Subject: Flat fork-lifting robot for floor pallets

Hello,

We run a dry indoor warehouse and want driverless carriers for pallets that stand directly on the floor. We have in mind a flat robot that lifts a pallet with forks, gets beneath the load and carries it on its back. We expect to take 200 a year.

A loaded pallet weighs up to 1000 kg, evenly stacked. Pallets are 1200 mm long and 1000 mm wide, and are entered from the short side. Their openings are 100 to 120 mm high. The runners lie lengthwise. From 125 to 365 mm either side of the centreline, nothing crosses underneath.

Our aisles are 2.4 m wide, and the robot must turn on the spot in them. Tall loads have to pass our doors, so the pallet may ride no higher than 225 mm above the floor. Our mezzanine limits the empty robot to 650 kg. The floor is concrete, with joints and humps up to 5 mm.

We need at least 1.5 m/s with a full load. Picking up a pallet, from standing in front of it to being ready to drive off, should take no more than 50 s. A shift is 8 h on one charge, with about ten pallet moves an hour. Each move is 50 m loaded and 50 m back empty. Recharging should take under 2 h, without anyone plugging in a cable. Our chargers are for 48 V batteries.

The floor already carries printed position codes, which the robot should use. It should stop within 15 mm of its mark. People walk in the same aisles, so it must meet ISO 3691-4.

Please send us your proposal.

Regards,
Warehouse engineering

The designer's answer:

**What the pallet and the aisle ask**

Each fork lifts 500 kg, or 4.9 kN, from inside a 100 mm opening. To get the body under the pallet, the runners must rise above the deck. With a 200 mm deck and a 120 mm opening, the fork top must pass 320 mm. Travelling loaded, the robot weighs 1000 + 579 = 1579 kg.

**1. Forks that leave the body, and a body that follows them**

- A carrier low enough to enter the pallet whole would have to fit under 100 mm. Its 160 mm drive wheels do not.
- Fixed forks of 1200 mm, turning about drive wheels at one end, would sweep a circle of about 3 m. The aisle is 2.4 m.
- I choose an E-shaped body with two forks in its channels. They run out 1500 mm, lift the pallet and stay put while the body drives beneath it. The pallet then rests on the deck.
- The body is 1802 x 1332 mm with rounded corners. Turning about its middle, it sweeps 2 x (971 + 107) = 2156 mm.
- Each fork is 186 mm wide, or 202 mm over the pegs on its sides, and lies 143 to 345 mm from the centreline. That leaves 18 mm inside and 20 mm outside in the pallet's free lanes.

**2. A lift of 335 mm from a fork 90 mm high**

- A telescopic jack gains less than its closed height per stage, so it would need at least four stages. Scissors do it in one.
- Each fork has two scissor sets with arms of 2 x 240 mm, moved by one 32 x 5 ball screw.
- Straight arms would start at 5.3 degrees and ask 10.9 times the load: 4.9 x 10.9 = 53 kN. I crank the arms so that their lower halves start at 8.4 degrees. The factor falls to 6.8. With 0.2 kN for the fork top, the screw pushes 5.1 x 6.8 = 35 kN.
- A 750 W servo (2.39 N m) with a 15:1 gearbox gives about 38 kN. Its brake must hold 35 000 x 0.005 / (2π x 15) = 1.9 N m, so the servo is ordered with a brake of at least 2.4 N m.
- The crank makes the top lean toward the tip by 335 x tan 3.1° = 18 mm over the stroke. On the deck, 200 x tan 3.1° = 11 mm of it remain. Lowering to the floor takes them back.
- Paired tapered roller bearings take the push. Four 12 mm dowels pass it into the base walls at 35 000 / (4 x 85) = 103 MPa, as their extraction threads reach past the joint.
- Arms are 12 mm S355. Pins are hardened, 16 mm, in dry bushes.

**3. Keeping the payload out of the reach guide**

- A fork fixed to its carriage would load the rails with 4.9 kN x 0.72 m = 3.5 kN m. One size 25 block per rail cannot bear that.
- So each heel slides up and down on two 20 mm rods, and six polyurethane rollers carry the fork on the floor. On a hard floor the base acts as a beam on three supports, and the middle pair takes up to about 60 % of the 575 kg: 0.6 x 575 / 2 = 172 kg a roller, above its 150 kg rating. The soft treads even this out by an amount still to be tested. Standing on a hump, the middle pair can bear the whole fork: 575 / 2 = 288 kg a roller. The middle pair, which the tie bars leave no room to widen, must therefore go. A hump under one end roller can still put 288 kg on it, so the end rollers must be rated for at least 290 kg, on treads about twice as wide, and the base's strength and sag over the longer span must be checked. The sensor cables, which lie where the wider treads go, need another path.
- One carriage moves both forks beneath the spine. Rolling loaded forks at a resistance of 0.03 asks about 340 N. The 400 W servo, 20:1 gearbox and 20-tooth belt pulley give 1.27 x 20 x 0.93 / 0.0255 = 930 N.

**4. Carrying the forks in travel**

The scissors also work upside down. With four pegs of each fork top on ledges in the channel, folding the scissors draws the legs up by 105 mm. The tops then lie 5 mm under the deck. The ledges are 450 HB wear steel. They leave 2 mm beside the fork, and the play in the heel rods can use up 1.6 mm of it. The other 0.4 mm is too little for a welded frame, so the ledges must become 1 mm thinner, and the pegs, which also end 2 mm from the channel's walls, 1 mm shorter.

**5. Drive wheels that stay loaded**

- Six rigid wheels would let a 5 mm hump lift a drive wheel. Each drive wheel therefore shares a rocker with the front caster and can move 10 mm either way. The rear casters are bolted straight to the frame.
- With the load centred, each side carries 790 kg: about 400 kg on the drive wheel and 200 kg on each caster. The casters are rated at 500 kg.
- Each 1000 W servo with 14:1 hub gearbox gives 42 N m, so the pair pushes with 2 x 42 / 0.08 = 1050 N. Rolling at 0.02 takes 310 N. At 215 rpm the robot runs 1.8 m/s.

**6. A spine held at one end**

The middle runner stands on a box 282 mm wide, fixed only to the front beam. Half the payload, 710 mm from the beam, gives 3.5 kN m. At the service openings the stress is about 40 MPa. Ribs and gussets back the beam where the spine's floor pushes on it.

**7. Seeing, stopping and charging**

- A camera at the turning centre reads the floor codes. A rear camera checks the pallet before the forks go out.
- Two 270 degree scanners sit in opposite corners. They, four stop buttons and three bumper edges feed a safety controller, which drops the contactor. The motor brakes then close.
- A 48 V, 45 Ah battery gives 2160 Wh, or 270 W over 8 h. Two copper contacts in the front port charge it at 30 A.
- The fork cables run through a chain of 38 mm bend radius. The thickest is 7 mm and flexes at five diameters, 35 mm. A free loop follows each heel, but is drawn with bends of only 3.5 x 7 = 25 mm. It must be laid wider, at 35 mm.

**Making 200 a year**

- Frame, rockers, carriage, forks and arms: S355 plate, laser-cut, welded and powder coated. No tooling is needed. Pin and bush holes are reamed.
- Panels and corner covers: DC01 sheet, laser-cut, then bent or rolled.
- Laser-cut edges of decks and panels: broken by 0.5 mm before coating.
- Thrust, nut, tie and heel blocks: C45 bar, milled.
- Pins and track rollers: turned, hardened, ground.
- Port, bezel, light housings and scanner liners: PA12, sintered.
- Bought: gearmotors, ball screws, bearings, rails, belt, casters, floor rollers, battery, controls and sensors.

**Assembly and service**

1. Weld and coat the frame. Fit ledges, buffers and grommets.
2. Fit the rear casters. Build each rocker with its drive, wheel and front caster, lift it in from below and pin it.
3. Fit the rails and the reach drive. The pulley slides onto its keyed shaft and is clamped by an end washer, so no pressing force goes through the gearbox. Fit idler and belt.
4. Build each fork on the bench, join both to the carriage by the heel rods, then raise the carriage to the rail blocks.
5. Fit battery and drive trays from below, controls from above, then the looms.
6. Fit scanners, corners, panels, bumpers and decks.

For service, the decks unscrew over openings in the frame. Four M12 threads under the centre deck take lifting eyes, and the battery comes out downward on its tray.

**Check against the brief**

| Target | Verdict |
|---|---|
| 1000 kg | Missed at the middle floor rollers: they may take 172 kg, or 288 kg on a hump, against a rating of 150 kg. To be tested at the lift: the screw needs 35 kN of 38 kN before friction in the scissors |
| Openings 100 to 120 mm | Met on a level floor: fork 90 mm, or 93 mm with its axles lowered |
| Free lanes 125 to 365 mm | Met when lined up: 18 and 20 mm spare. A stop 15 mm off leaves 3 mm for skew, so the robot must correct its line by the rear camera, to be tested |
| Turning in 2.4 m | Met: 2156 mm |
| Pallet at 225 mm or lower | Met: 200 mm |
| 650 kg | Met: 579 kg |
| Humps of 5 mm | Met at the drive wheels: 10 mm. Missed at the forks: their base stands only 5 mm above the floor, so a full hump leaves no clearance. With the middle rollers gone, the end axles must sit 3 mm lower in the base. That leaves 8 - 5 = 3 mm over a hump for the base's sag, and lifts the tip to 90 + 3 + 5 = 98 mm when it rolls over one, both to be tested |
| 1.5 m/s | Met: 1.8 m/s |
| Pick-up in 50 s | To be tested: about 35 s before ramps |
| 8 h | To be tested: 270 W available, rolling takes about 60 W before losses, lifting and the 24 V electronics |
| Recharge under 2 h | To be tested: 45 Ah / 30 A = 1.5 h. The buyer must be asked whether the 48 V chargers suit LiFePO4, give 30 A and can take a docking tongue |
| Stop within 15 mm | To be tested |
| ISO 3691-4 | To be tested, once performance levels, stopping distance and the risk to people are worked out, also where bumpers are missing and in the (2400 - 2156) / 2 = 122 mm beside a turn |

Weak spots:

- The lift has only about 8 % in hand at its rated force, and friction in the dry bushes takes part of that. An uneven load uses the motor's short-time reserve.
- If one scissor set carries a whole fork load, its slider pins bend at 17 400 N x 12 mm / 400 mm³ = 520 MPa. This needs a test. A broken pin would drop the load, so these pins are of nitrided 42CrMo4, which yields at about 750 MPa in the bar that their 22 mm heads need: 750 / 520 = 1.4.
- The rear casters have no rocker, so a twisted floor shifts load diagonally. At worst one of them takes both rear shares, 2 x 200 = 400 kg of its 500 kg.
- The middle of each side and the rear between the corners have no bumper and rely on the scanners.

The model that follows still has six 150 kg rollers under each fork, the low fork base, the tight ledges and pegs, and the narrow cable loops. All of these hold up its release.

design.py (build123d, millimetres) builds the pieces and their assembly, and ends with product, the parts list, where each made piece names the folder of its shop programs. Its other words: bodies: what moves as one, the first standing still; joins: how the copies of a body hold; joints: a tree, each at 0 in the pose drawn; stops: copies that meet at the end of a range; loops: pins that close a linkage; couples: gears, screws, belts and cables; rolls: how it runs on the floor; cables: drawn only; order: each copy with the way it comes from, and how far; show: about six seconds of the product at work; along: threaded on before the wire is fixed; carries: the load of its use; yearly: how many are made in a year; spec: the ratings, loads, sizes and flows of such a product; drives: what moves each axis; tools: tool points with their payload. Part 1 of 4:

FILE: design.py
"""Latent fork-lifting pallet robot, 1000 kg. x across, y along the forks, z up; the console is at the front (-y)."""
import math

from build123d import *


# ---------------------------------------------------------------- body
LENGTH, WIDTH, HEIGHT = 1802, 1332, 200
BUMPER_DEPTH, BUMPER_Z, BUMPER_H, BUMPER_END = 12, 26, 18, 423
SKIN_X, SKIN_Y, SKIN_R = WIDTH / 2 - BUMPER_DEPTH, LENGTH / 2 - BUMPER_DEPTH, 95
ARC_X, ARC_Y = SKIN_X - SKIN_R, SKIN_Y - SKIN_R
DECK_T, DECK_LIP, DECK_END, CORNER_R = 6, 2, 440, 3
PLATE, THIN, THICK, SHEET = 8, 6, 12, 2  # plate and sheet thicknesses
FRAME_IN = 4  # the frame stands so far inside the skin
FRAME_Y = SKIN_Y - FRAME_IN
FLOOR_Z = 30
WALL_Z, DECK_Z = FLOOR_Z + PLATE, HEIGHT - DECK_T
TOP_Z = DECK_Z - PLATE
CHANNEL_X, SPINE_X, CHANNEL_Y = 347, 141, -656
BAY_X, OUTER_X, BAY_Y = CHANNEL_X + PLATE, 612, 588  # side bays between inner and outer wall
BEAM_Y, WALL_FRONT = -790, -850  # back of the front beam, front end of the inner walls
SPINE_Z, TAIL_H, TAIL_T = 68, 172, 4
SPINE_IN, SPINE_END, TAIL_Z = SPINE_Z + PLATE, SKIN_Y - THIN, TAIL_H - TAIL_T - PLATE
NOTCHED_Y = (-BAY_Y, -298, -154)  # bulkheads that the rocker passes
PLAIN_Y = (96, BAY_Y - PLATE)  # bulkheads of the rear bay
LOOM_WINDOW, GROMMET_WALL, GROMMET_LIP = (361, 403, 138, 178), 1.5, 1.5
RIB_L, RIB_Z, GUSSET_L = 48, 106, 24  # stiffen the beam where the spine bears on it
BUMPER_RAIL_H, BUMPER_LEAD_X, BUMPER_LEAD_D = 20, 380, 6
SIDE_DECK_SCREWS = [(x, s * y) for s in (-1, 1) for x, y in ((372, 340), (500, 403), (601, 570), (372, 858))]
CENTRE_DECK_SCREWS = [(0, -569), (0, 146)] + [(s * x, y) for s in (-1, 1) for x, y in ((330, -851), (123, -366), (123, 386))]
TAIL_SCREWS = [(s * 123, y) for s in (-1, 1) for y in (480, 855)]
EYE_HOLES, EYE_D = [(s * 121, y) for s in (-1, 1) for y in (-570, 423)], 14  # M12 lifting eyes go in here
LOAD_SENSOR_Y, LOAD_WINDOW, LOAD_SCREW_X = (0, 407), (55, 48), 36
NAME_PLATE_AT, NAME_WINDOW = (186, -775), (120, 75)

# ---------------------------------------------------------------- covers
COVER_Z, SEAM_X, SEAM_Y, SEAM_GAP = 47, 350, 589, 0.5
FLANGE, FLANGE_SCREW = 32, 18  # returns of the panels; screw line, from the skin
SIDE_SCREW_Y, FRONT_SCREW_X = (-520, -180, 180, 520), (-290, -90, 90, 290)
EAR_AT = [(420, SKIN_Y - FLANGE_SCREW), (SKIN_X - FLANGE_SCREW, 650)]
EAR_T, EAR_L, SILL_SCREW_X, SILL_PAD = 6, 40, (-220, 220), 20
SLOT_Z0, SLOT_Z1, SLOT_DEPTH, NOTCH_L, NOTCH_DEPTH = 60, 100, 88, 90, 28
STOP_Y, STOP_Z, CUP, CUP_DEPTH, CUP_T = 742, 138, (80, 48), 26, 1.5
STOP_HOLE = 22.4  # IEC 60947-5-1, 22 mm button
BOSS_X, BOSS_Z, BOSS_HOLE, BOSS_D, BOSS_L, BOSS_FLOOR = 515, 120, 15, 22, 37, 7
TAB_Y = SKIN_Y - SHEET - BOSS_L
SCANNER_AT, SCANNER_W, SCANNER_Z, SCANNER_SCREW, SCANNER_HOLE = (ARC_X + 40, ARC_Y + 40), 50, 140, 18, 5
SIDE_WINDOWS, SIDE_WINDOW = [(-250, 111), (250, 146), (250, 77)], (148, 41)
LIGHT_Z, LIGHT_FRAME, LENS, LIGHT_DEPTH, LIGHT_SCREW = 56, (224, 34), (200, 26, 3), 14, 106
FLAP_AT, FLAP = (-270, 146), (92, 33)
KEYS_AT, KEYS, KEY_PITCH = (-141, 110), (94, 68), (44, 30)
EYE_AT, OVAL = (0, 135), (100, 32)
PORT_AT, PORT, PORT_WALL, PORT_DEPTH = (0, 92.5), (104, 45), 2.5, 68
PORT_EAR, CONTACTS, CONTACT_HOLE, CONTACT_WALL, CAMERA_SCREW_X = (64, 15), [(-18, 12), (18, 12)], 10, 5, 22.5
DISPLAY_AT, DISPLAY, DISPLAY_TILT, SCREEN = (152, 115), (126, 90), 13, (104, 64)
SOUND_AT, SOUND = (273, 144), (46, 35)
GLUE_LAP, PANE_T = 6, 2

# ---------------------------------------------------------------- running gear
TRACK, WHEEL_D, WHEEL_W, RIM_D = 1150, 160, 50, 130
AXLE_Z = WHEEL_D / 2
ROCKER_X, ROCKER_W, ROCKER_Y, ROCKER_Z, ROCKER_TOP = 480, 120, -220, 110, 142
DRIVE_X = ROCKER_X + ROCKER_W / 2 - THICK  # seat of the hub gearbox's flange
DRIVE_PILOT, DRIVE_PCD, HUB_PCD, HUB_SPIGOT, HUB_WEB, HUB_INSIDE = 90, 106, 58, 30, 12, 112
HUB_OUT = TRACK / 2 + WHEEL_W / 2 - DRIVE_X
CASTER_Y, CASTER_H, CASTER_D, CASTER_TRAIL = 665, 120, 80, 25
CASTER_HOLES = [(a * 30, b * 40) for a in (-1, 1) for b in (-1, 1)]
CASTER_WALL_Y, CASTER_SEAT_X = 750, 555
TUBE_D, TUBE_BORE, TUBE_L, ROD_D, BIG_BUSH_D, BUSH_FLANGE = 38, 22, 122, 20, 23, 1.5
LUG_X = TUBE_L / 2 + 2  # inner faces of the rocker lugs, from the rocker's middle
KEEPER_T, KEEPER_NECK, KEEPER_SCREWS = 4, 14, [(-18, -20), (18, -20)]
BUFFER_H, WHEEL_TRAVEL = 34, 10
BUFFER_AT = [(DRIVE_X + THICK / 2, 0), (ROCKER_X, -CASTER_Y)]
ROCKER_SWING = math.degrees(math.asin(WHEEL_TRAVEL / -ROCKER_Y))

# ---------------------------------------------------------------- reach and carriage
REACH, FLOAT = 1500, 105
RAIL_X, RAIL_Y, RAIL_L, RAIL_PITCH, RAIL_W, RAIL_H = 116, -783, 1650, 60, 23, 22  # size 25 profile rail
RAIL_SCREW_Y = [RAIL_Y + 15 + k * RAIL_PITCH for k in (*range(0, 27, 2), 27)]
BLOCK_Y, BLOCK_H = -720, 36
BLOCK_HOLES = [(a * 17.5, b * 17.5) for a in (-1, 1) for b in (-1, 1)]
CARRIAGE_T, CARRIAGE_Y0, CARRIAGE_Y1, PAD_H = 10, -785, -665, 5
CARRIAGE_TOP = SPINE_Z - BLOCK_H
CARRIAGE_Z = CARRIAGE_TOP - CARRIAGE_T
TOWER_W, TOWER_Z, ROD_X, ROD_Y, HEEL_ROD_D = 160, 175, 55, -715, 19.85
CLIP_X, CLIP_Z, RISER_X = 68, 70, 85  # cable clip's screw and the cables that it holds, from the fork's middle
BELT_X, PULLEY_Y, PULLEY_Z, PULLEY_H = 62, 850, 43.2, 24
PULLEY_TEETH, BELT_PITCH, BELT_L, PULLEY_D, BELT_W, BELT_T, BELT_Z = 20, 8, 3360, 49.6, 20, 2.5, 45.2  # HTD 8M
IDLER_Y = PULLEY_Y - (BELT_L - PULLEY_TEETH * BELT_PITCH) / 2
BELT_BACK = BELT_X - PULLEY_D / 2 - BELT_T
CLAMP_Y, CLAMP_TEETH, TOOTH_W, TOOTH_H, CLAMP_SCREWS = -700, 6, 5.2, 3.4, [(-16, 39), (16, 39)]
CLAMP_L, CLAMP_W, CLAMP_T, POST_SCREW_Y = CLAMP_TEETH * BELT_PITCH, 32, 12, (-8, 8)
POST_SCREWS = [(BELT_BACK - THICK / 2, CLAMP_Y + y) for y in POST_SCREW_Y]
FLANGE_60 = [(35 * math.cos(math.radians(a)), 35 * math.sin(math.radians(a))) for a in (45, 135, 225, 315)]  # 60 frame: 70 circle
PILOT_60, LIFT_PILOT, GEAR_SHAFT = 50, 40, 14
GEAR_SHOULDER, REACH_SHAFT_L, PULLEY_HUB_D, PULLEY_PLAY = 3.5, 32, 24, 0.02  # the drive pulley slides on, H7 on h7, up to the shaft's shoulder
END_THREAD, END_WASHER_D, END_WASHER_T = 12.5, 20, 4  # centre hole DIN 332-2 M5 and shaft end washer GB/T 891
PULLEY_SEAT = SPINE_IN - GEAR_SHOULDER - PULLEY_Z
TENSIONER, TENSIONER_AXLE, TENSIONER_SCREW_X, TAKE_UP, WASHER_T = (60, 46, 20), 7, 20, 10, 3  # block; the idler's axle, from its middle
IDLER_D, IDLER_BEARING_D, IDLER_RECESS = 15, 32, 3  # two 6002; the axle's head lies in the recess, clear of the cables on the carriage
TENSIONER_SCREWS = [(BELT_X + s * TENSIONER_SCREW_X, IDLER_Y - TENSIONER_AXLE) for s in (-1, 1)]
STOP_X, STOP_BAR, STOP_PAD_Z, HOME_PAD_Z, STOP_LUG_Z = 10, (20, 30), 46, 100, 58
SWITCH_Y, SWITCH_GAP = [CARRIAGE_Y1 - STOP_BAR[1] / 2 + y for y in (0, REACH)], 2.5  # over the stop lug, at both ends
CHAIN_X, CHAIN_W, CHAIN_H, CHAIN_R, CHAIN_FIXED_Y, TOW_Y, TOW_SLOT = -73, 50, 22, 38, 50, -710, 38
CHAIN_Z, CHAIN_SCREW_Y = SPINE_IN + 1, 9
SHELF_Z = CHAIN_Z + 2 * CHAIN_R
HANGER_Y, HANGER_LOW, HANGER_FOOT, HANGER_L, HANGER_HEAD, HANGER_SCREW_Z = (-370, 380), 92, 78, 110, 40, (100, 145)

# ---------------------------------------------------------------- fork: x from its middle, z from under its rollers
FORK_X, FORK_W, FOLDED, STROKE, TOP_T = (CHANNEL_X + SPINE_X) / 2, 186, 90, 335, 6
HEEL_Y, TONGUE_Y, TONGUE_W, FORK_SEAM, TIP_Y, EAR_Y, EAR_W = -652, -590, 130, 85, 674, 702, 28
CROSS_SLOT, LONG_SLOT, HEEL_WINDOW = (68, 24), (27, 69), (46, 48)
SLOT_MIDDLE, CROSS_SLOT_Y, LONG_SLOT_X, HEEL_WINDOW_Y = 243, 150, 51, -612
EDGE_NOTCH, EDGE_NOTCHES = (22, 50), [(-1, 227), (1, 585)]
SIDE_X = FORK_W / 2 - PLATE  # inner faces of side bars and base walls
BASE_Z, BASE_T, BASE_TOP, BASE_Y0, BASE_Y1 = 5, 5, 48, -660, 670
BASE_IN, UNDER_TOP = BASE_Z + BASE_T, FOLDED - TOP_T
ARM_HALF, ARM_T, ARM_END, ARM_MIDDLE, PIN_D, BUSH_D, TRACK_D, TRACK_T = 240, 12, 28, 44, 16, 18, 28, 1
LOW_Z, MID_Z, HIGH_Z = BASE_IN + TRACK_T + TRACK_D / 2, 60, UNDER_TOP - TRACK_T - TRACK_D / 2  # the three pins of an arm, folded
# The arms are cranked, so that their lower halves start steeper: the screw pushes 6.8 times the load at most.
# The top therefore rises on a straight line that leans toward the tip by half the crank.
LOW_ANGLE, HIGH_ANGLE = (math.degrees(math.asin(rise / ARM_HALF)) for rise in (MID_Z - LOW_Z, HIGH_Z - MID_Z))
CRANK = LOW_ANGLE - HIGH_ANGLE
SWING = math.degrees(math.asin(math.sin(math.radians(HIGH_ANGLE + CRANK / 2)) + STROKE / 2 / ARM_HALF)) - HIGH_ANGLE - CRANK / 2
LOW_RUN, HIGH_RUN = (ARM_HALF * math.cos(math.radians(a)) for a in (LOW_ANGLE, HIGH_ANGLE))
LOW_TRAVEL, HIGH_TRAVEL = (2 * (run - ARM_HALF * math.cos(math.radians(a + SWING))) for run, a in ((LOW_RUN, LOW_ANGLE), (HIGH_RUN, HIGH_ANGLE)))
PIVOT_Y = (-105, 578)  # fixed ends of the two scissor sets on the base
CROSS_Y = [y - LOW_RUN for y in PIVOT_Y]
SLIDE_Y, TOP_SLIDE_Y, TOP_PIVOT_Y = ([y + run for y in CROSS_Y] for run in (-LOW_RUN, -HIGH_RUN, HIGH_RUN))
TIE_X, TIE_T, TIE_Z0, TIE_Z1, TIE_EYE_Z, TIE_SCREW = 41, 10, 11, 50, 62, 22
INNER_X, OUTER_ARM_X, LUG_FACE_X, LUG_D = 57, 70, 56, 28  # inner faces of the arms; base lugs stand outside LUG_FACE_X, top lugs inside
ARM_TIE_AT, ARM_TIE_W, ARM_TIE_UP = 205, 30, 7.5
ROLLER_Y, ROLLER_D, ROLLER_W, ROLLER_X = (-632, 45, 636), 50, 20, 64.5
PIN_PLAY, PIN_HEAD, CLIP_GROOVE, CLIP_W, PIN_END, END_PLAY, SLIDER_PIN_L = 0.03, 2, 12, 1.3, 2.5, 0.6, 60
PIVOT_GRIP, LINK_GRIP = FORK_W / 2 - LUG_FACE_X + END_PLAY, OUTER_ARM_X + ARM_T - INNER_X + END_PLAY
PEG_D, GUIDE_SLOT, PEG_Z, SPACER_T, OVERRUN = 13, 14, 66, 5.5, 8  # the pegs are heads of M8 cap screws
HANGER_TOP = FLOAT + PEG_Z - PEG_D / 2
SCREW_Z, SCREW_D, SCREW_LEAD, SCREW_END = 42, 32, 5, 295
THRUST_Y0, THRUST_L, THRUST_H, THRUST_SLOT, THRUST_SLOT_H, THRUST_CLEAR = -52, 60, 70, (40, 56), 42, 44
THRUST_Y1 = THRUST_Y0 + THRUST_L
BEARING_BORE, BEARING_D, BEARING_W, COVER_T = 25, 52, 44, 6  # a pair of 33205
THRUST_SCREWS = [(a * 34.5, b * 26) for a in (-1, 1) for b in (-1, 1)]
THRUST_SIDE_SCREWS = [(THRUST_Y0 + THRUST_L / 2, 20)]  # draws each wall onto the block
THRUST_DOWELS = [(THRUST_Y0 + THRUST_L / 2 + s * 16, 31) for s in (-1, 1)]  # take the screw's push into the walls
DOWEL_D, DOWEL_L, DOWEL_THREAD = 12, 28, 12  # ISO 8735, drawn out by its M6 thread
DOWEL_SHANK, DOWEL_SEAT_D = DOWEL_D + 0.01, DOWEL_D - 0.03  # m6, pressed into P7 in the block; H7 in the wall
NUT_D, NUT_L, NUT_FLANGE, NUT_FLATS, NUT_FLANGE_T, NUT_PCD = 50, 40, 80, 62, 12, 65  # DIN 69051 nut for 32 x 5
NUT_HOLES = [(NUT_PCD / 2 * math.cos(math.radians(a)), NUT_PCD / 2 * math.sin(math.radians(a))) for a in (-45, 0, 45, 135, 180, 225)]
NUT_BLOCK, NUT_BLOCK_H, NUT_RIB, NUT_PLAY = (-61, -17), 60, (9, 16), (0.3, 1)  # y from the slider pins; rib deep, high; play along, up and down
TIE_BLOCK, TIE_BLOCK_Z, SCREW_GROOVE, SET_SCREW_X = (-16, 34), (11, 41), (36, 17), 31
HEEL_BLOCK_L, HEEL_Z, HEEL_H, HEEL_SCREW_Y, HEEL_CABLE_D = 50, 38, 30, 13, 20
SENSOR_SCREW_X, SENSOR_H, SENSOR_NOSE, FORK_HUB_AT = 9, 14, 10, (0, -645)
FORK_SENSORS = [(0, SLIDE_Y[0] + TIE_BLOCK[0] - SWITCH_GAP - SENSOR_NOSE, 0),
                (24, SLIDE_Y[1] + TIE_BLOCK[1] + LOW_TRAVEL + SWITCH_GAP + SENSOR_NOSE, 180), (0, 644, 0)]  # x, y, turn: folded, raised, tip

# ---------------------------------------------------------------- electrics
BAY_OPENING, TRAY_T, TRAY_SCREWS = (375, 600, 130, 546), 5, [(x, y) for x in (410, 565) for y in (118, 558)]
TRAY_X = (BAY_OPENING[0] + BAY_OPENING[1]) / 2
BATTERY, BATTERY_Y = (215, 360, 138), 362
BATTERY_SOCKETS, BATTERY_SOCKET_Z = [46 - 18 * k for k in range(5)], 124
BATTERY_FEET = [(a * 85, b * 150) for a in (-1, 1) for b in (-1, 1)]
UNIT_FOOT, UNIT_SCREW = 3, 6  # foot of a boxed unit; its screws stand so far outside the box
SERVO, SAFETY, COMPUTER, CONVERTER = (112, 80, 34), (112, 66, 38), (116, 150, 48), (96, 60, 34)
SOCKET_H, SOCKET_PITCH = 8, 22
CONTACTOR, FUSE, BUS = (66, 56, 62), (80, 30, 32), (112, 30, 30)
SOCKETS = {SERVO: (5, 1), SAFETY: (4, 3), COMPUTER: (5, 2), CONVERTER: (3, 1), CONTACTOR: (3, 1), FUSE: (3, 1), BUS: (5, 1)}  # across, rows
WHEEL_SERVO_Y, BUS_Y, CONVERTER_AT, CONTACTOR_AT, FUSE_AT = (185, 275), 345, (TRAY_X + 25, 500), (TRAY_X + 50, 412), (TRAY_X - 52, 412)
PANEL_X, PANEL_Y, PANEL_W, PANEL_T = 33, (-545, -52), 142, 6
PANEL_SCREWS = [(PANEL_X + a * 55, y) for a in (-1, 1) for y in (-537, -60)]
FORK_SERVO_Y, BOARD_Y, SAFETY_Y, COMPUTER_Y = (-490, -406, -322), -222, -120, 266
BOARD, BOARD_T, STANDOFF_H = (130, 100), 1.6, 10
BOARD_HOLES = [(a * 60, b * 45) for a in (-1, 1) for b in (-1, 1)]
BOARD_PLUGS = [(16 * k, row) for row in (-42, 42) for k in range(-3, 4)]
LED_BOARD, LED_PLUG = (220, 28), (0, -7)
FLOOR_CAMERA, CAMERA_EAR_Y, PALLET_CAMERA_AT, PALLET_SCREW_X = (56, 56, 44), 42, (0, 122), 20

CLEAR = {3: 3.4, 4: 4.5, 5: 5.5, 6: 6.6, 8: 9}  # ISO 273 clearance holes
PITCH = {3: 0.5, 4: 0.7, 5: 0.8, 6: 1, 8: 1.25, 12: 1.75}
CORE = {3: 2.5, 4: 3.3, 5: 4.2, 6: 5, 8: 6.8, 12: 10.2}  # tap drills
SUNK = 2.24  # ISO 10642 head, in diameters
CLINCH_HOLE, LEAD_IN = 6.4, 0.4
SIDES = (-1, 1)  # left, right
X, Y, Z = Vector(1, 0, 0), Vector(0, 1, 0), Vector(0, 0, 1)
BASE_UP, BASE_DOWN = (Align.CENTER, Align.CENTER, Align.MIN), (Align.CENTER, Align.CENTER, Align.MAX)


# ---------------------------------------------------------------- features
def area(u0, u1, v0, v1, r=0, mode=Mode.ADD):
    """A rectangle between its four edges."""
    with Locations(((u0 + u1) / 2, (v0 + v1) / 2)):
        RectangleRounded(abs(u1 - u0), abs(v1 - v0), r, mode=mode) if r else Rectangle(abs(u1 - u0), abs(v1 - v0), mode=mode)


def window(u0, u1, v0, v1, r=0):
    area(u0, u1, v0, v1, r, Mode.SUBTRACT)


def windows(points, size, r=0):
    for u, v in points:
        window(u - size[0] / 2, u + size[0] / 2, v - size[1] / 2, v + size[1] / 2, r)


def holes(points, d):
    with Locations(*points):
        Circle(d / 2, mode=Mode.SUBTRACT)


def shape(*points):
    """A polygon that stands where its points say, whichever way they run."""
    turn = sum(a[0] * b[1] - a[1] * b[0] for a, b in zip(points, points[1:] + points[:1]))
    Polygon(*(points if turn > 0 else points[::-1]), align=None)


def toward(point, way):
    """A place at point whose z points along way."""
    return Plane(origin=point, z_dir=way).location


def countersinks(points, m, z, way=Z):
    """Through holes for countersunk screws, in the face at z that looks along way."""
    with Locations(*[toward((u, v, z), way) for u, v in points]):
        CounterSinkHole(CLEAR[m] / 2, SUNK * m / 2, depth=20, counter_sink_angle=90)


def drilled(d, depth):
    """A drilled hole with its 118 degree point, at the current places."""
    Cylinder(d / 2, depth, align=BASE_DOWN, mode=Mode.SUBTRACT)
    with Locations((0, 0, -depth)):
        Cone(0, d / 2, d / 2 / math.tan(math.radians(59)), align=BASE_DOWN, mode=Mode.SUBTRACT)


def tapped(places, m, depth):
    """Blind threads, drilled three pitches deeper."""
    with Locations(*places):
        Cylinder(m / 2, depth, align=BASE_DOWN, mode=Mode.SUBTRACT)
        drilled(CORE[m], depth + 3 * PITCH[m])


def lead_ins(piece, *diameters, on=None):
    """Chamfers the mouths of the fitting bores of these sizes; on: only those at this z."""
    box = piece.part.bounding_box()
    rims = [e for e in piece.edges().filter_by(GeomType.CIRCLE) if any(abs(2 * e.radius - d) < 0.01 for d in diameters)]
    outside = [e for e in rims if any(abs(v) < 0.01 for corner in (box.min, box.max) for v in e.arc_center - corner)]
    chamfer(outside if on is None else [e for e in rims if abs(e.arc_center.Z - on) < 0.01], LEAD_IN)


def block(x0, x1, y0, y1, z0, z1, mode=Mode.ADD):
    with Locations(((x0 + x1) / 2, (y0 + y1) / 2, (z0 + z1) / 2)):
        Box(abs(x1 - x0), abs(y1 - y0), abs(z1 - z0), mode=mode)


def disc(d, z0, z1, at=((0, 0),), mode=Mode.ADD):
    with Locations(*[(u, v, (z0 + z1) / 2) for u, v in at]):
        Cylinder(d / 2, abs(z1 - z0), mode=mode)


def bore(d, z0, z1, at=((0, 0),)):
    disc(d, z0, z1, at, Mode.SUBTRACT)


def half_section(profile):
    """The sketch of a turned piece, from (diameter, z) points."""
    with BuildSketch(Plane.XZ) as section:
        shape(*[(d / 2, z) for d, z in profile])
    return section.sketch


def ring_of(n, pcd, start=0):
    return [(pcd / 2 * math.cos(math.radians(start + 360 * k / n)), pcd / 2 * math.sin(math.radians(start + 360 * k / n))) for k in range(n)]


def moved(points, du, dv):
    return [(u + du, v + dv) for u, v in points]


def plan(out, mode=Mode.ADD):
    """The body's outline from above, so far outside the skin."""
    RectangleRounded(2 * (SKIN_X + out), 2 * (SKIN_Y + out), SKIN_R + out, mode=mode)


def band(inner, outer, x0, x1, y0, y1):
    """The stretch of a band round the body that lies between these edges."""
    plan(outer)
    plan(inner, Mode.SUBTRACT)
    area(x0, x1, y0, y1, mode=Mode.INTERSECT)


def channel(u0, u1, depth, t):
    """Section of a sheet bent twice with inside radius t: back on v = 0 from u0 to u1, legs toward -v."""
    area(u0, u1, 0, -3 * depth, 2 * t)
    window(u0 + t, u1 - t, -t, -3 * depth, t)
    window(u0 - 1, u1 + 1, -depth, -4 * depth)


def unit_screws(size, at=(0, 0)):
    """The two screws in the foot of a boxed unit."""
    return [(at[0] + s * (size[0] / 2 + UNIT_SCREW), at[1]) for s in SIDES]


def scanner_screws(side):
    k = SCANNER_SCREW * math.sqrt(0.5)
    return [(SCANNER_AT[0] + s * k, side * (SCANNER_AT[1] - s * k)) for s in SIDES]


# ---------------------------------------------------------------- frame: S355 plate, MAG welded
def make_side_floor():
    with BuildPart() as p:
        with BuildSketch():
            plan(-FRAME_IN)
            area(CHANNEL_X, WIDTH, -LENGTH, LENGTH, mode=Mode.INTERSECT)
            window(ROCKER_X - 64, ROCKER_X + 64, -CASTER_Y, 0)  # the rocker comes in from below
            window(BAY_X + 5, OUTER_X - 6, -90, 90, 10)
            window(ROCKER_X - 78, ROCKER_X + 78, -CASTER_Y - 80, -CASTER_Y + 76, 20)
            holes([(ROCKER_X, CASTER_Y)], 156)
            window(*BAY_OPENING, 4)
            windows([(BUMPER_LEAD_X, s * FRAME_Y) for s in SIDES], (10, 70), 4)
            holes([(SKIN_X - FLANGE_SCREW, y) for y in SIDE_SCREW_Y], 5)
            holes(TRAY_SCREWS, 6)
        extrude(amount=PLATE)
    return p.part


def make_front_floor():
    with BuildPart() as p:
        with BuildSketch():
            area(-CHANNEL_X, CHANNEL_X, -FRAME_Y, BEAM_Y)
            holes([(x, FLANGE_SCREW - SKIN_Y) for x in SILL_SCREW_X], CLEAR[6])
        extrude(amount=PLATE)
    return p.part


def make_sill_pad():
    with BuildPart() as p:
        Box(SILL_PAD, SILL_PAD, COVER_Z - WALL_Z, align=BASE_UP)
        bore(CLEAR[6], 0, COVER_Z - WALL_Z)
    return p.part


def make_inner_wall():
    with BuildPart() as p:
        with BuildSketch():
            area(WALL_FRONT, FRAME_Y, WALL_Z, TOP_Z)
            window(WALL_FRONT + 8, BEAM_Y - THICK - 2, 118, LOOM_WINDOW[3], 4)
            holes([(y, z) for y in HANGER_Y for z in HANGER_SCREW_Z], 6)
        extrude(amount=PLATE)
    return p.part


def make_outer_wall():
    with BuildPart() as p:
        with BuildSketch():
            area(-BAY_Y, BAY_Y, WALL_Z, TOP_Z)
            for y0, y1 in ((-550, -320), (-270, -170), (-130, 70), (140, 340), (370, 550)):
                window(y0, y1, WALL_Z + 28, TOP_Z - 28, 20)
        extrude(amount=THIN)
    return p.part


def make_bulkhead(notched=False):
    with BuildPart() as p:
        with BuildSketch():
            area(BAY_X, OUTER_X, WALL_Z, TOP_Z)
            window(*LOOM_WINDOW, 4)
            if notched:
                window(ROCKER_X - 64, ROCKER_X + 64, 0, ROCKER_TOP + 20, 4)
            else:
                window(ROCKER_X - 50, OUTER_X - 20, CASTER_H + 20, TOP_Z - 12, 8)
        extrude(amount=THICK if notched else PLATE)
    return p.part


def make_rocker_bulkhead():
    return make_bulkhead(notched=True)


def make_rocker_lug():
    with BuildPart() as p:
        with BuildSketch():
            area(NOTCHED_Y[1] + THICK - ROCKER_Y, NOTCHED_Y[2] - ROCKER_Y, -36, TOP_Z - ROCKER_Z)
            holes([(0, 0)], ROD_D)
            holes(KEEPER_SCREWS, 6)
        extrude(amount=THICK)
        lead_ins(p, ROD_D)
    return p.part


def make_caster_wall():
    with BuildPart() as p:
        with BuildSketch():
            area(BAY_X, CASTER_SEAT_X, WALL_Z, TOP_Z)
            window(BAY_X + 6, BAY_X + 60, CASTER_H + 20, TOP_Z - 12, 4)
        extrude(amount=PLATE)
    return p.part


def make_rear_seat():
    with BuildPart() as p:
        with BuildSketch():
            area(BAY_X, CASTER_SEAT_X, BAY_Y, CASTER_WALL_Y)
            holes(moved(CASTER_HOLES, ROCKER_X, CASTER_Y), CLEAR[8])
        extrude(amount=THICK)
    return p.part


def make_side_top():
    with BuildPart() as p:
        with BuildSketch():
            plan(-FRAME_IN)
            area(CHANNEL_X, WIDTH, -LENGTH, LENGTH, mode=Mode.INTERSECT)
            for s in SIDES:
                for y0, y1 in ((25, 84), (310, 380), (425, 555)):  # service openings
                    window(390, 585, s * y0, s * y1, 12)
                window(428, 532, s * 166, s * 274, 12)
                for y0, y1 in ((CASTER_Y - 62, CASTER_Y - 22), (CASTER_Y + 22, CASTER_Y + 62)):
                    window(400, 545, s * y0, s * y1, 12)
            holes(SIDE_DECK_SCREWS + BUFFER_AT + [(ROCKER_X, CASTER_Y)], 8)
        extrude(amount=PLATE)
        countersinks([(SKIN_X - FLANGE_SCREW, y) for y in SIDE_SCREW_Y] + [(x, s * y) for s in SIDES for x, y in EAR_AT], 5, PLATE)
        countersinks(scanner_screws(-1) + scanner_screws(1), 4, PLATE)
    return p.part


def make_cover_tab():
    with BuildPart() as p:
        with BuildSketch():
            area(-15, 15, -14, TOP_Z - BOSS_Z)
            holes([(0, 0)], 6)
        extrude(amount=PLATE)
    return p.part


def make_bumper_rail():
    with BuildPart() as p:
        with BuildSketch():
            band(-FRAME_IN, 0, SEAM_X, WIDTH, SEAM_Y + SEAM_GAP, LENGTH)
        extrude(amount=BUMPER_RAIL_H / 2, both=True)
        with Locations(toward((BUMPER_LEAD_X, SKIN_Y, 0), Y)):
            Cylinder(BUMPER_LEAD_D / 2, FRAME_IN, align=BASE_DOWN, mode=Mode.SUBTRACT)
    return p.part


def make_front_rail():
    with BuildPart() as p:
        with BuildSketch():
            Rectangle(2 * SEAM_X, BUMPER_RAIL_H)
        extrude(amount=FRAME_IN)
    return p.part


def make_beam_wall():
    with BuildPart() as p:
        with BuildSketch():
            area(-CHANNEL_X, CHANNEL_X, WALL_Z, TOP_Z)
            window(-45, 125, 122, 174, 8)  # looms to the spine
            holes([(s * FORK_X, HOME_PAD_Z) for s in SIDES], 6)
            holes([(s * PORT_EAR[0], PORT_AT[1] + PORT_EAR[1]) for s in SIDES], 5)
            holes([(BELT_X, SPINE_IN + TENSIONER[2] / 2)], CLEAR[6])
        extrude(amount=THICK)
    return p.part


def make_beam_rib():
    back = BEAM_Y - THICK
    with BuildPart() as p:
        with BuildSketch():
            shape((back, WALL_Z), (back, RIB_Z), (back - RIB_L / 2, RIB_Z), (back - RIB_L, SPINE_IN), (back - RIB_L, WALL_Z))
        extrude(amount=THICK)
    return p.part


def make_spine_gusset():
    with BuildPart() as p:
        with BuildSketch():
            shape((BEAM_Y, WALL_Z), (BEAM_Y + 8, WALL_Z), (BEAM_Y + GUSSET_L, SPINE_Z - 10), (BEAM_Y + GUSSET_L, SPINE_Z), (BEAM_Y, SPINE_Z))
        extrude(amount=THICK)
    return p.part


def make_spine_floor():
    with BuildPart() as p:
        with BuildSketch():
            area(-SPINE_X, SPINE_X, BEAM_Y, SPINE_END)
            window(CHAIN_X - TOW_SLOT / 2, CHAIN_X + TOW_SLOT / 2, BEAM_Y + 10, TOW_Y + REACH + 60, 6)
            holes([(0, 0)], 44)  # the floor camera looks through here
            holes([(BELT_X, PULLEY_Y)], PILOT_60 + 0.3)
            with Locations((BELT_X, IDLER_Y)):
                SlotCenterToCenter(TAKE_UP, IDLER_D + 0.6, rotation=90, mode=Mode.SUBTRACT)
            holes([(s * RAIL_X, y) for s in SIDES for y in RAIL_SCREW_Y] + TENSIONER_SCREWS, 6)
            holes(PANEL_SCREWS, 5)
            holes(unit_screws(COMPUTER, (PANEL_X, COMPUTER_Y)) + [(0, s * CAMERA_EAR_Y) for s in SIDES], 4)
            holes([(STOP_X, y) for y in SWITCH_Y], 12)
        extrude(amount=PLATE)
        countersinks(moved(FLANGE_60, BELT_X, PULLEY_Y), 5, 0, -Z)
    return p.part


def make_spine_wall():
    with BuildPart() as p:
        with BuildSketch():
            area(BEAM_Y, DECK_END, SPINE_IN, TOP_Z)
            area(DECK_END, SPINE_END, SPINE_IN, TAIL_Z)
            holes([(y, z) for y in HANGER_Y for z in HANGER_SCREW_Z], 6)
        extrude(amount=THIN)
    return p.part


def make_step_plate():
    with BuildPart() as p:
        with BuildSketch():
            area(THIN - SPINE_X, SPINE_X - THIN, TAIL_Z, TOP_Z)
        extrude(amount=THIN)
    return p.part


def make_tail_frame():
    with BuildPart() as p:
        with BuildSketch():
            area(-SPINE_X, SPINE_X, DECK_END, SPINE_END)
            window(-105, 105, DECK_END + 25, LENGTH, 12)
            holes(TAIL_SCREWS, 5)
        extrude(amount=PLATE)
    return p.part


def make_end_plate():
    with BuildPart() as p:
        with BuildSketch():
            area(-SPINE_X, SPINE_X, SPINE_Z, TAIL_Z + PLATE)
            holes([PALLET_CAMERA_AT], 20)
        extrude(amount=THIN)
        countersinks(moved([(s * PALLET_SCREW_X, 0) for s in SIDES], *PALLET_CAMERA_AT), 4, THIN)
    return p.part


STOP_TAP, STOP_THREAD = toward((0, -STOP_BAR[1] / 2, STOP_PAD_Z), -Y), 10


def make_reach_stop():
    with BuildPart() as p:
        with Locations((0, 0, SPINE_Z)):
            Box(*STOP_BAR, SPINE_Z - CARRIAGE_TOP - 2, align=BASE_DOWN)
        tapped([STOP_TAP], 6, STOP_THREAD)
    return p.part


def make_chain_shelf():
    with BuildPart() as p:
        with BuildSketch():
            area(THIN - SPINE_X, CHAIN_X + CHAIN_W / 2, CHAIN_FIXED_Y - 25, CHAIN_FIXED_Y + 25)
            holes([(CHAIN_X, CHAIN_FIXED_Y + s * CHAIN_SCREW_Y) for s in SIDES], 4)
        extrude(amount=THIN)
    return p.part


def make_centre_top():
    with BuildPart() as p:
        with BuildSketch() as outline:
            area(-CHANNEL_X, CHANNEL_X, -FRAME_Y, CHANNEL_Y - 2)
            area(-SPINE_X, SPINE_X, CHANNEL_Y - 2, DECK_END)
            fillet([v for v in outline.vertices().group_by(Axis.Y)[1] if abs(v.X) < CHANNEL_X - 1], PLATE)  # the spine's root
            for y0, y1 in ((-782, -592), (-549, -35), (35, 126), (166, 368)):  # service openings
                window(-108, 108, y0, y1, 6)
            windows([(0, y) for y in LOAD_SENSOR_Y], LOAD_WINDOW, 3)
            holes(CENTRE_DECK_SCREWS, 8)
            holes(EYE_HOLES, EYE_D)
        extrude(amount=PLATE)
        countersinks([(x, FLANGE_SCREW - SKIN_Y) for x in FRONT_SCREW_X], 5, PLATE)
        countersinks([(s * LOAD_SCREW_X, y) for y in LOAD_SENSOR_Y for s in SIDES], 4, PLATE)
    return p.part


def make_hanger():
    """Upper ledge for travel, lower ledges for short waits between picks."""
    with BuildPart() as p:
        with BuildSketch() as s:
            area(-HANGER_L / 2, HANGER_L / 2, HANGER_FOOT, HANGER_LOW)
            area(-HANGER_HEAD / 2, HANGER_HEAD / 2, HANGER_LOW, HANGER_TOP)
            fillet(s.vertices(), 4)
        extrude(amount=PLATE)
        countersinks([(0, z) for z in HANGER_SCREW_Z], 6, PLATE)
    return p.part


# ---------------------------------------------------------------- decks and covers
def make_side_deck():
    with BuildPart() as p:
        with BuildSketch() as s:
            plan(DECK_LIP)
            area(CHANNEL_X, WIDTH, -LENGTH, LENGTH, mode=Mode.INTERSECT)
            fillet(s.vertices().group_by(Axis.X)[0], CORNER_R)
        extrude(amount=DECK_T)
        countersinks(SIDE_DECK_SCREWS, 8, DECK_T)
    return p.part


def make_centre_deck():
    with BuildPart() as p:
        with BuildSketch() as s:
            area(1 - CHANNEL_X, CHANNEL_X - 1, -SKIN_Y - DECK_LIP, CHANNEL_Y)
            area(-SPINE_X, SPINE_X, CHANNEL_Y, DECK_END)
            fillet(s.vertices(), CORNER_R)
            windows([(0, y) for y in LOAD_SENSOR_Y], LOAD_WINDOW, 3)
            windows([NAME_PLATE_AT], NAME_WINDOW, 3)
            holes(EYE_HOLES, EYE_D)
        extrude(amount=DECK_T)
        countersinks(CENTRE_DECK_SCREWS, 8, DECK_T)
    return p.part


def make_tail_cover():
    with BuildPart() as p:
        with BuildSketch():
            area(-SPINE_X, SPINE_X, DECK_END + 1, SKIN_Y, 3)
        extrude(amount=TAIL_T)
        countersinks(TAIL_SCREWS, 5, TAIL_T)
    return p.part


def make_name_plate():
    with BuildPart() as p:
        with BuildSketch():
            RectangleRounded(NAME_WINDOW[0] - 2, NAME_WINDOW[1] - 2, 3)
        extrude(amount=1)
    return p.part


def make_side_panel():
    """Face on z = 0, x along the body, y up; the returns go under the frame's floor and under its top."""
    half = SEAM_Y - SEAM_GAP
    with BuildPart() as p:
        with BuildSketch(Plane.YZ):
            channel(FLOOR_Z - SHEET, TOP_Z, FLANGE, SHEET)
        extrude(amount=half, both=True)
        with BuildSketch():
            for y, z in SIDE_WINDOWS:
                area(y - SIDE_WINDOW[0] / 2, y + SIDE_WINDOW[0] / 2, z - SIDE_WINDOW[1] / 2, z + SIDE_WINDOW[1] / 2, 3)
            with Locations((0, LIGHT_Z)):
                Rectangle(LIGHT_FRAME[0] + 0.8, LIGHT_FRAME[1] + 0.8)
            area(half - NOTCH_L, half + 1, SLOT_Z0, SLOT_Z1)
        extrude(amount=-SHEET, mode=Mode.SUBTRACT)
        for z, d in ((TOP_Z, CLINCH_HOLE), (FLOOR_Z, CLEAR[5])):
            with Locations(*[toward((y, z, -FLANGE_SCREW), Y) for y in SIDE_SCREW_Y]):
                Cylinder(d / 2, SHEET, align=BASE_DOWN, mode=Mode.SUBTRACT)
    return p.part


def make_front_panel():
    """Face on z = 0, y up."""
    half = SEAM_X - SEAM_GAP
    with BuildPart() as p:
        with BuildSketch(Plane.YZ):
            channel(COVER_Z, TOP_Z, FLANGE, SHEET)
        extrude(amount=half, both=True)
        with BuildSketch():
            for at, size, r in ((FLAP_AT, FLAP, 3), (KEYS_AT, KEYS, 8), (PORT_AT, PORT, 2), (DISPLAY_AT, DISPLAY, 2), (SOUND_AT, SOUND, 2)):
                with Locations(at):
                    RectangleRounded(*size, r)
            with Locations(EYE_AT):
                SlotOverall(*OVAL)
            area(-half - 1, NOTCH_L - half, SLOT_Z0, SLOT_Z1)
        extrude(amount=-SHEET, mode=Mode.SUBTRACT)
        with Locations(*[toward((x, z, -FLANGE_SCREW), Y) for xs, z in ((FRONT_SCREW_X, TOP_Z), (SILL_SCREW_X, COVER_Z + SHEET)) for x in xs]):
            Cylinder(CLINCH_HOLE / 2, SHEET, align=BASE_DOWN, mode=Mode.SUBTRACT)
    return p.part


def corner_sheet(z0, z1, side):
    """Sheet rolled round a right-hand corner (side -1 front, 1 rear), pierced for the stop button and the fixing screw."""
    with BuildPart() as p:
        with BuildSketch(Plane.XY.offset(z0)):
            band(-SHEET, 0, SEAM_X + SEAM_GAP, WIDTH, side * (SEAM_Y + SEAM_GAP), side * LENGTH)
        extrude(amount=z1 - z0)
        if z1 > STOP_Z:
            with BuildSketch(Plane.YZ.offset(SKIN_X)):
                with Locations((side * STOP_Y, STOP_Z)):
                    RectangleRounded(*CUP, 3)
            extrude(amount=-SHEET, mode=Mode.SUBTRACT)
            with Locations(toward((BOSS_X, side * SKIN_Y, BOSS_Z), side * Y)):
                Cylinder(BOSS_HOLE / 2, SHEET, align=BASE_DOWN, mode=Mode.SUBTRACT)
    return p.part


def make_corner_shell():
    return corner_sheet(COVER_Z, TOP_Z, -1)


def make_scanner_band():
    return corner_sheet(SLOT_Z1, TOP_Z, 1)


def make_scanner_lip():
    return corner_sheet(COVER_Z, SLOT_Z0, 1)


def make_slot_plate():
    """Floor and ceiling of the scanner's slot."""
    with BuildPart() as p:
        with BuildSketch():
            plan(-SHEET)
            area(BAY_X + 2, WIDTH, SEAM_Y + 2, LENGTH, mode=Mode.INTERSECT)
            window(0, SKIN_X - SLOT_DEPTH, 0, SKIN_Y - SLOT_DEPTH)
            with Locations(Location(SCANNER_AT, 45) * Pos(-50, 0)):
                SlotCenterToCenter(100, SCANNER_W, mode=Mode.SUBTRACT)
        extrude(amount=SHEET)
    return p.part


def make_slot_wall():
    with BuildPart() as p:
        with BuildSketch():
            area(0, 168, SLOT_Z0, SLOT_Z1)
        extrude(amount=SHEET)
    return p.part


def make_stop_cup():
    """The inside of its floor is on z = 0."""
    with BuildPart() as p:
        for across, wide, x_dir, normal in ((CUP[0], CUP[1], X, Y), (CUP[1], CUP[0], Y, -X)):
            with BuildSketch(Plane((0, 0, -CUP_T), x_dir, normal)):
                channel(-across / 2 - CUP_T, across / 2 + CUP_T, CUP_DEPTH + CUP_T, CUP_T)
            extrude(amount=wide / 2 - CUP_T, both=True)
        bore(STOP_HOLE, -CUP_T, 0)
    return p.part


def make_cover_ear():
    with BuildPart() as p:
        with BuildSketch():
            area(-EAR_L / 2, EAR_L / 2, -12, FLANGE_SCREW - SHEET)
            holes([(0, 0)], 5)
        extrude(amount=EAR_T)
    return p.part


def make_cover_boss():
    with BuildPart() as p:
        disc(BOSS_D, -BOSS_L, 0)
        bore(BOSS_HOLE, BOSS_FLOOR - BOSS_L, 0)
        bore(CLEAR[6], -BOSS_L, 0)
    return p.part


def make_notch_liner():
    """Lets the scanner look along the panel; x runs from the panel's end, the panel's back is z = 0."""
    high, wall = (SLOT_Z1 - SLOT_Z0) / 2, 2
    with BuildPart() as p:
        block(0, NOTCH_L + GLUE_LAP, -high - GLUE_LAP, high + GLUE_LAP, -wall, 0)
        with BuildSketch(Plane.XZ):
            shape((0, 0), (NOTCH_L + wall, 0), (NOTCH_L + wall, -4), (30, -NOTCH_DEPTH - wall), (0, -NOTCH_DEPTH - wall))
        extrude(amount=high + wall, both=True)
        with BuildSketch(Plane.XZ):
            shape((0, 0), (NOTCH_L, 0), (NOTCH_L, -2.5), (30, -NOTCH_DEPTH), (0, -NOTCH_DEPTH))
        extrude(amount=high, both=True, mode=Mode.SUBTRACT)
    return p.part


def make_side_window():
    """Radio passes through it."""
    with BuildPart() as p:
        with BuildSketch():
            RectangleRounded(SIDE_WINDOW[0] + 2 * GLUE_LAP, SIDE_WINDOW[1] + 2 * GLUE_LAP, 4)
        extrude(amount=-PANE_T)
    return p.part


def make_camera_window():
    with BuildPart() as p:
        with BuildSketch():
            area(-OVAL[0] / 2 - GLUE_LAP, OVAL[0] / 2 + GLUE_LAP, -OVAL[1] / 2 - 1, OVAL[1] / 2 + GLUE_LAP, 3)
        extrude(amount=-PANE_T)
    return p.part


def key_points():
    return [(a * KEY_PITCH[0] / 2, b * KEY_PITCH[1] / 2) for a in SIDES for b in SIDES]


def make_key_plate():
    with BuildPart() as p:
        with BuildSketch():
            RectangleRounded(KEYS[0] + 2 * GLUE_LAP, KEYS[1] + 2 * GLUE_LAP, 8)
            holes(key_points(), 16.3)  # 16 mm push buttons
        extrude(amount=-SHEET)
    return p.part


def make_sound_grille():
    with BuildPart() as p:
        with BuildSketch():
            RectangleRounded(SOUND[0] + 2 * GLUE_LAP, SOUND[1] + 2 * GLUE_LAP, 4)
            with GridLocations(5, 5, 7, 5):
                Circle(1, mode=Mode.SUBTRACT)
        extrude(amount=-PANE_T)
    return p.part


def make_light_housing():
    """The panel's back is z = 0."""
    w, h = LIGHT_FRAME[0] / 2, LIGHT_FRAME[1] / 2
    with BuildPart() as p:
        block(-w, w, -h, h, SHEET - LIGHT_DEPTH, SHEET)
        block(-w - 10, w + 10, -h, h + 10, -2, 0)
        block(-LENS[0] / 2 - 0.3, LENS[0] / 2 + 0.3, -LENS[1] / 2 - 0.3, LENS[1] / 2 + 0.3, SHEET - LENS[2], SHEET, Mode.SUBTRACT)
        block(2 - LENS[0] / 2, LENS[0] / 2 - 2, 2 - LENS[1] / 2, LENS[1] / 2 - 2, -LIGHT_DEPTH, SHEET, Mode.SUBTRACT)
        bore(2.3, SHEET - LIGHT_DEPTH, -2, [(s * LIGHT_SCREW, 0) for s in SIDES])
    return p.part


def make_light_lens():
    with BuildPart() as p:
        with BuildSketch():
            Rectangle(*LENS[:2])
        extrude(amount=LENS[2])
    return p.part


def make_light_board():
    with BuildPart() as p:
        with BuildSketch():
            Rectangle(*LED_BOARD)
            holes([(s * LIGHT_SCREW, 0) for s in SIDES], 3.2)
        extrude(amount=BOARD_T)
    return p.part


DISPLAY_FACE = Location((0, -DISPLAY[1] / 2, 0), (-DISPLAY_TILT, 0, 0)) * Pos(0, DISPLAY[1] / 2, -1)


def make_display_bezel():
    """A pocket whose floor leans back; the panel's back is z = 0."""
    w, h, wall = DISPLAY[0] / 2, DISPLAY[1] / 2, 2
    with BuildPart() as p:
        block(-w - wall, w + wall, -h - wall, h + wall, -40, 0)
        split(bisect_by=Plane(DISPLAY_FACE).offset(-wall), keep=Keep.TOP)
        block(-w - GLUE_LAP, w + GLUE_LAP, -h - GLUE_LAP, h + GLUE_LAP, -wall, 0)
        with BuildPart(mode=Mode.SUBTRACT):
            block(-w, w, -h, h, -40, 0)
            split(bisect_by=Plane(DISPLAY_FACE), keep=Keep.TOP)
        with BuildSketch(Plane(DISPLAY_FACE)):
            Rectangle(*SCREEN)
        extrude(amount=-wall - 1, mode=Mode.SUBTRACT)
    return p.part


PORT_L = SKIN_Y - SHEET + BEAM_Y - THICK  # from the panel's back to the beam
CAMERA_RIB = 29


def make_charge_port():
    """Guides the charger's tongue to the contacts, and carries the depth camera; the panel's back is z = 0."""
    w, h = PORT[0] / 2 + PORT_WALL, PORT[1] / 2 + PORT_WALL
    with BuildPart() as p:
        block(-w, w, -h, h, -PORT_L, 0)
        block(-PORT_EAR[0] - 8, PORT_EAR[0] + 8, PORT_EAR[1] - 10, h, -PORT_L, 5 - PORT_L)
        block(-32, 32, h, h + 28, -CAMERA_RIB - 4, -CAMERA_RIB)
        with BuildSketch():
            Rectangle(*PORT)
        with BuildSketch(Plane.XY.offset(-20)):
            Rectangle(PORT[0] - 24, PORT[1] - 4)
        loft(mode=Mode.SUBTRACT)
        block(12 - PORT[0] / 2, PORT[0] / 2 - 12, 2 - PORT[1] / 2, PORT[1] / 2 - 2, -PORT_DEPTH, -20, Mode.SUBTRACT)
        for s in SIDES:
            block(s * 43, s * w, -h + 4, h - 4, -PORT_DEPTH, -24, Mode.SUBTRACT)
        block(5 - w, w - 5, -h, h, -PORT_L, -PORT_DEPTH - CONTACT_WALL, Mode.SUBTRACT)  # room for the cable lugs
        bore(CONTACT_HOLE, -PORT_L, -PORT_DEPTH, CONTACTS)
        bore(CLEAR[5], -PORT_L, 0, [(s * PORT_EAR[0], PORT_EAR[1]) for s in SIDES])
        bore(CLEAR[3], -CAMERA_RIB - 4, -CAMERA_RIB, [(s * CAMERA_SCREW_X, EYE_AT[1] - PORT_AT[1]) for s in SIDES])
    return p.part


CONTACT_STEM, CONTACT_STEM_D, CONTACT_THREAD = CONTACT_WALL + 0.2, CONTACT_HOLE + 0.08, 10  # knurled; the lug is clamped on copper, not on the plastic
CONTACT_PROFILE = [(0, 12), (14, 12), (16, 11), (16, 0), (CONTACT_STEM_D, 0), (CONTACT_STEM_D, -CONTACT_STEM), (0, -CONTACT_STEM)]


def make_charge_contact():
    with BuildPart() as p:
        revolve(half_section(CONTACT_PROFILE), Axis.Z)
        tapped([toward((0, 0, -CONTACT_STEM), -Z)], 6, CONTACT_THREAD)
    return p.part


def make_scanner_block():
    with BuildPart() as p:
        block(-SCANNER_W / 2, SCANNER_W / 2, -15, 15, 0, TOP_Z - SCANNER_Z)
        bore(SCANNER_HOLE, 0, TOP_Z - SCANNER_Z, [(s * SCANNER_SCREW, 0) for s in SIDES])
    return p.part


def bumper(x0, y0, y1):
    with BuildPart() as p:
        with BuildSketch():
            band(0, BUMPER_DEPTH, x0, WIDTH, y0, y1)
        extrude(amount=BUMPER_H / 2, both=True)
        rims = [e for e in p.edges() if abs(abs(e.center().Z) - BUMPER_H / 2) < 0.01]
        fillet([e for e in rims if math.hypot(max(abs((e @ 0.5).X) - ARC_X, 0), max(abs((e @ 0.5).Y) - ARC_Y, 0)) > SKIN_R + BUMPER_DEPTH - 0.01], 8)
    return p.part


def make_front_bumper():
    return bumper(-WIDTH, -LENGTH, -BUMPER_END)


def make_rear_bumper():
    return bumper(SEAM_X, BUMPER_END, LENGTH)

# ---------------------------------------------------------------- rockers and wheels
def rocker_plate(tail):
    with BuildPart() as p:
        with BuildSketch() as s:
            shape(*tail, (ROCKER_Y - 40, 76), (-560, CASTER_H - 18), (-CASTER_Y - 62, CASTER_H - 18), (-CASTER_Y - 62, ROCKER_TOP))
            fillet(s.vertices(), 12)
            holes([(ROCKER_Y, ROCKER_Z)], TUBE_D + 0.4)
            if tail[0][0] > 0:
                holes([(0, AXLE_Z)], DRIVE_PILOT + 0.3)
                holes(moved(ring_of(6, DRIVE_PCD), 0, AXLE_Z), CLEAR[6])
        extrude(amount=THICK)
    return p.part


def make_rocker_beam():
    return rocker_plate([(42, ROCKER_TOP), (70, AXLE_Z + 28), (70, AXLE_Z - 28), (40, 21), (-40, 21), (-110, 66)])


def make_rocker_cheek():
    return rocker_plate([(ROCKER_Y + 40, ROCKER_TOP), (ROCKER_Y + 40, 86)])


ROCKER_BUSH_L = 20


def make_rocker_tube():
    with BuildPart() as p:
        disc(TUBE_D, -TUBE_L / 2, TUBE_L / 2)
        bore(BIG_BUSH_D, -TUBE_L / 2, TUBE_L / 2)
        lead_ins(p, BIG_BUSH_D)
    return p.part


def make_rocker_seat():
    with BuildPart() as p:
        with BuildSketch():
            Rectangle(ROCKER_W - 2 * THICK, 112)
            holes(CASTER_HOLES, CLEAR[8])
        extrude(amount=THICK)
    return p.part


ROCKER_PIN_L = 2 * (LUG_X + THICK) + 2


def rocker_pin_profile(d=ROD_D - PIN_PLAY):
    """z = 0 is the outer lug's face; the keeper lies in the groove."""
    groove = KEEPER_T + 0.15
    return [(0, -ROCKER_PIN_L), (d - 2, -ROCKER_PIN_L), (d, 1 - ROCKER_PIN_L), (d, 0), (KEEPER_NECK, 0), (KEEPER_NECK, groove), (d, groove), (d, 9), (d - 2, 10), (0, 10)]


def make_rocker_pin():
    with BuildPart() as p:
        revolve(half_section(rocker_pin_profile()), Axis.Z)
    return p.part


def make_keeper():
    with BuildPart() as p:
        with BuildSketch():
            area(-28, 28, -30, -KEEPER_NECK / 2 - 0.3, 3)
            holes(KEEPER_SCREWS, CLEAR[6])
        extrude(amount=KEEPER_T)
    return p.part


BOND = 0.1  # on the diameter, for the tread's adhesive


def make_wheel_hub():
    """The outer face is z = 0."""
    with BuildPart() as p:
        disc(RIM_D - BOND, -WHEEL_W, 0)
        chamfer(p.edges().filter_by(GeomType.CIRCLE), 1)
        bore(HUB_INSIDE, -WHEEL_W, -HUB_WEB)
        bore(HUB_SPIGOT, -HUB_WEB, 0)
        lead_ins(p, HUB_SPIGOT, on=-HUB_WEB)
        countersinks(ring_of(6, HUB_PCD), 8, 0)
    return p.part


# ---------------------------------------------------------------- carriage
def make_carriage_plate():
    with BuildPart() as p:
        with BuildSketch():
            area(-FORK_X - TOWER_W / 2, FORK_X + TOWER_W / 2, CARRIAGE_Y0, CARRIAGE_Y1, 2)
        extrude(amount=CARRIAGE_T)
        countersinks([h for s in SIDES for h in moved(BLOCK_HOLES, s * RAIL_X, BLOCK_Y)] + POST_SCREWS, 6, 0, -Z)
        countersinks([(s * FORK_X + a * ROD_X, ROD_Y) for s in SIDES for a in SIDES], 8, 0, -Z)
    return p.part


def make_tower_back():
    with BuildPart() as p:
        with BuildSketch():
            area(-TOWER_W / 2, TOWER_W / 2, CARRIAGE_TOP, TOWER_Z)
            holes([(CLIP_X, CLIP_Z)], 4)
        extrude(amount=PLATE)
    return p.part


def make_tower_cap():
    with BuildPart() as p:
        with BuildSketch():
            area(-TOWER_W / 2, TOWER_W / 2, CARRIAGE_Y0, ROD_Y + 20, 2)
        extrude(amount=PLATE)
        countersinks([(s * ROD_X, ROD_Y) for s in SIDES], 8, PLATE)
    return p.part


ROD_L, ROD_THREAD = TOWER_Z - CARRIAGE_TOP, 16


def make_heel_rod():
    with BuildPart() as p:
        disc(HEEL_ROD_D, 0, ROD_L)
        chamfer(p.edges().filter_by(GeomType.CIRCLE), 0.5)
        tapped([toward((0, 0, ROD_L), Z), toward((0, 0, 0), -Z)], 8, ROD_THREAD)
    return p.part


POST_TAPS, POST_THREAD = [toward((u, CARRIAGE_TOP, THICK / 2), -Y) for u in POST_SCREW_Y], 12


def make_belt_post():
    with BuildPart() as p:
        with BuildSketch():
            area(-CLAMP_L / 2, CLAMP_L / 2, CARRIAGE_TOP, BELT_Z + BELT_W)
        extrude(amount=THICK)
        countersinks(CLAMP_SCREWS, 5, 0, -Z)
        tapped(POST_TAPS, 6, POST_THREAD)
    return p.part


CLAMP_FOOT, TOOTH_Y = BELT_Z + BELT_W - CLAMP_W, [(k - (CLAMP_TEETH - 1) / 2) * BELT_PITCH for k in range(CLAMP_TEETH)]


def make_belt_clamp():
    """Its foot bears on the post at z = 0; the belt lies in the step, with its teeth in the grooves."""
    with BuildPart() as p:
        with BuildSketch():
            area(-CLAMP_L / 2, CLAMP_L / 2, CLAMP_FOOT, BELT_Z + BELT_W)
            holes(CLAMP_SCREWS, 5)
        extrude(amount=CLAMP_T)
        block(-CLAMP_L / 2, CLAMP_L / 2, BELT_Z - 1, BELT_Z + BELT_W, 0, BELT_T, Mode.SUBTRACT)
        with BuildSketch():
            with Locations(*[(y, BELT_Z + BELT_W / 2) for y in TOOTH_Y]):
                SlotCenterToCenter(BELT_W, TOOTH_W, rotation=90)
        extrude(amount=BELT_T + TOOTH_H, mode=Mode.SUBTRACT)
    return p.part


def make_stop_lug():
    with BuildPart() as p:
        Box(*STOP_BAR, STOP_LUG_Z - CARRIAGE_TOP, align=BASE_UP)
    return p.part


TOW_POST, TOW_THREAD = (20, 30, CHAIN_Z - CARRIAGE_TOP), 10


def make_tow_post():
    with BuildPart() as p:
        Box(*TOW_POST, align=BASE_UP)
        tapped([Pos(0, s * CHAIN_SCREW_Y, TOW_POST[2]) for s in SIDES], 4, TOW_THREAD)
    return p.part


JACK_TAP, JACK_THREAD = toward((0, -TENSIONER[1] / 2, TENSIONER[2] / 2), -Y), 15


def make_tensioner():
    with BuildPart() as p:
        Box(*TENSIONER, align=BASE_UP)
        bore(IDLER_D, 0, TENSIONER[2], [(0, TENSIONER_AXLE)])
        lead_ins(p, IDLER_D, on=0)
        with BuildSketch():
            with Locations(*[(s * TENSIONER_SCREW_X, 0) for s in SIDES]):
                SlotCenterToCenter(TAKE_UP, CLEAR[6], rotation=90)
        extrude(amount=TENSIONER[2], mode=Mode.SUBTRACT)
        tapped([JACK_TAP], 6, JACK_THREAD)
    return p.part


IDLER_PIN = (20, PIN_HEAD, SPINE_IN + TENSIONER[2] - PULLEY_Z - IDLER_RECESS)


def make_idler_axle():
    """Carries the idler on its head, and hangs by an E-clip in the tensioner."""
    with BuildPart() as p:
        revolve(half_section(pin_profile(*IDLER_PIN, d=IDLER_D - PIN_PLAY)), Axis.Z)
    return p.part


# ---------------------------------------------------------------- fork top
def top_slots(side):
    middle = FORK_SEAM + side * SLOT_MIDDLE
    windows([(0, middle + s * CROSS_SLOT_Y) for s in SIDES], CROSS_SLOT, 3)
    windows([(s * LONG_SLOT_X, middle) for s in SIDES], LONG_SLOT, 3)
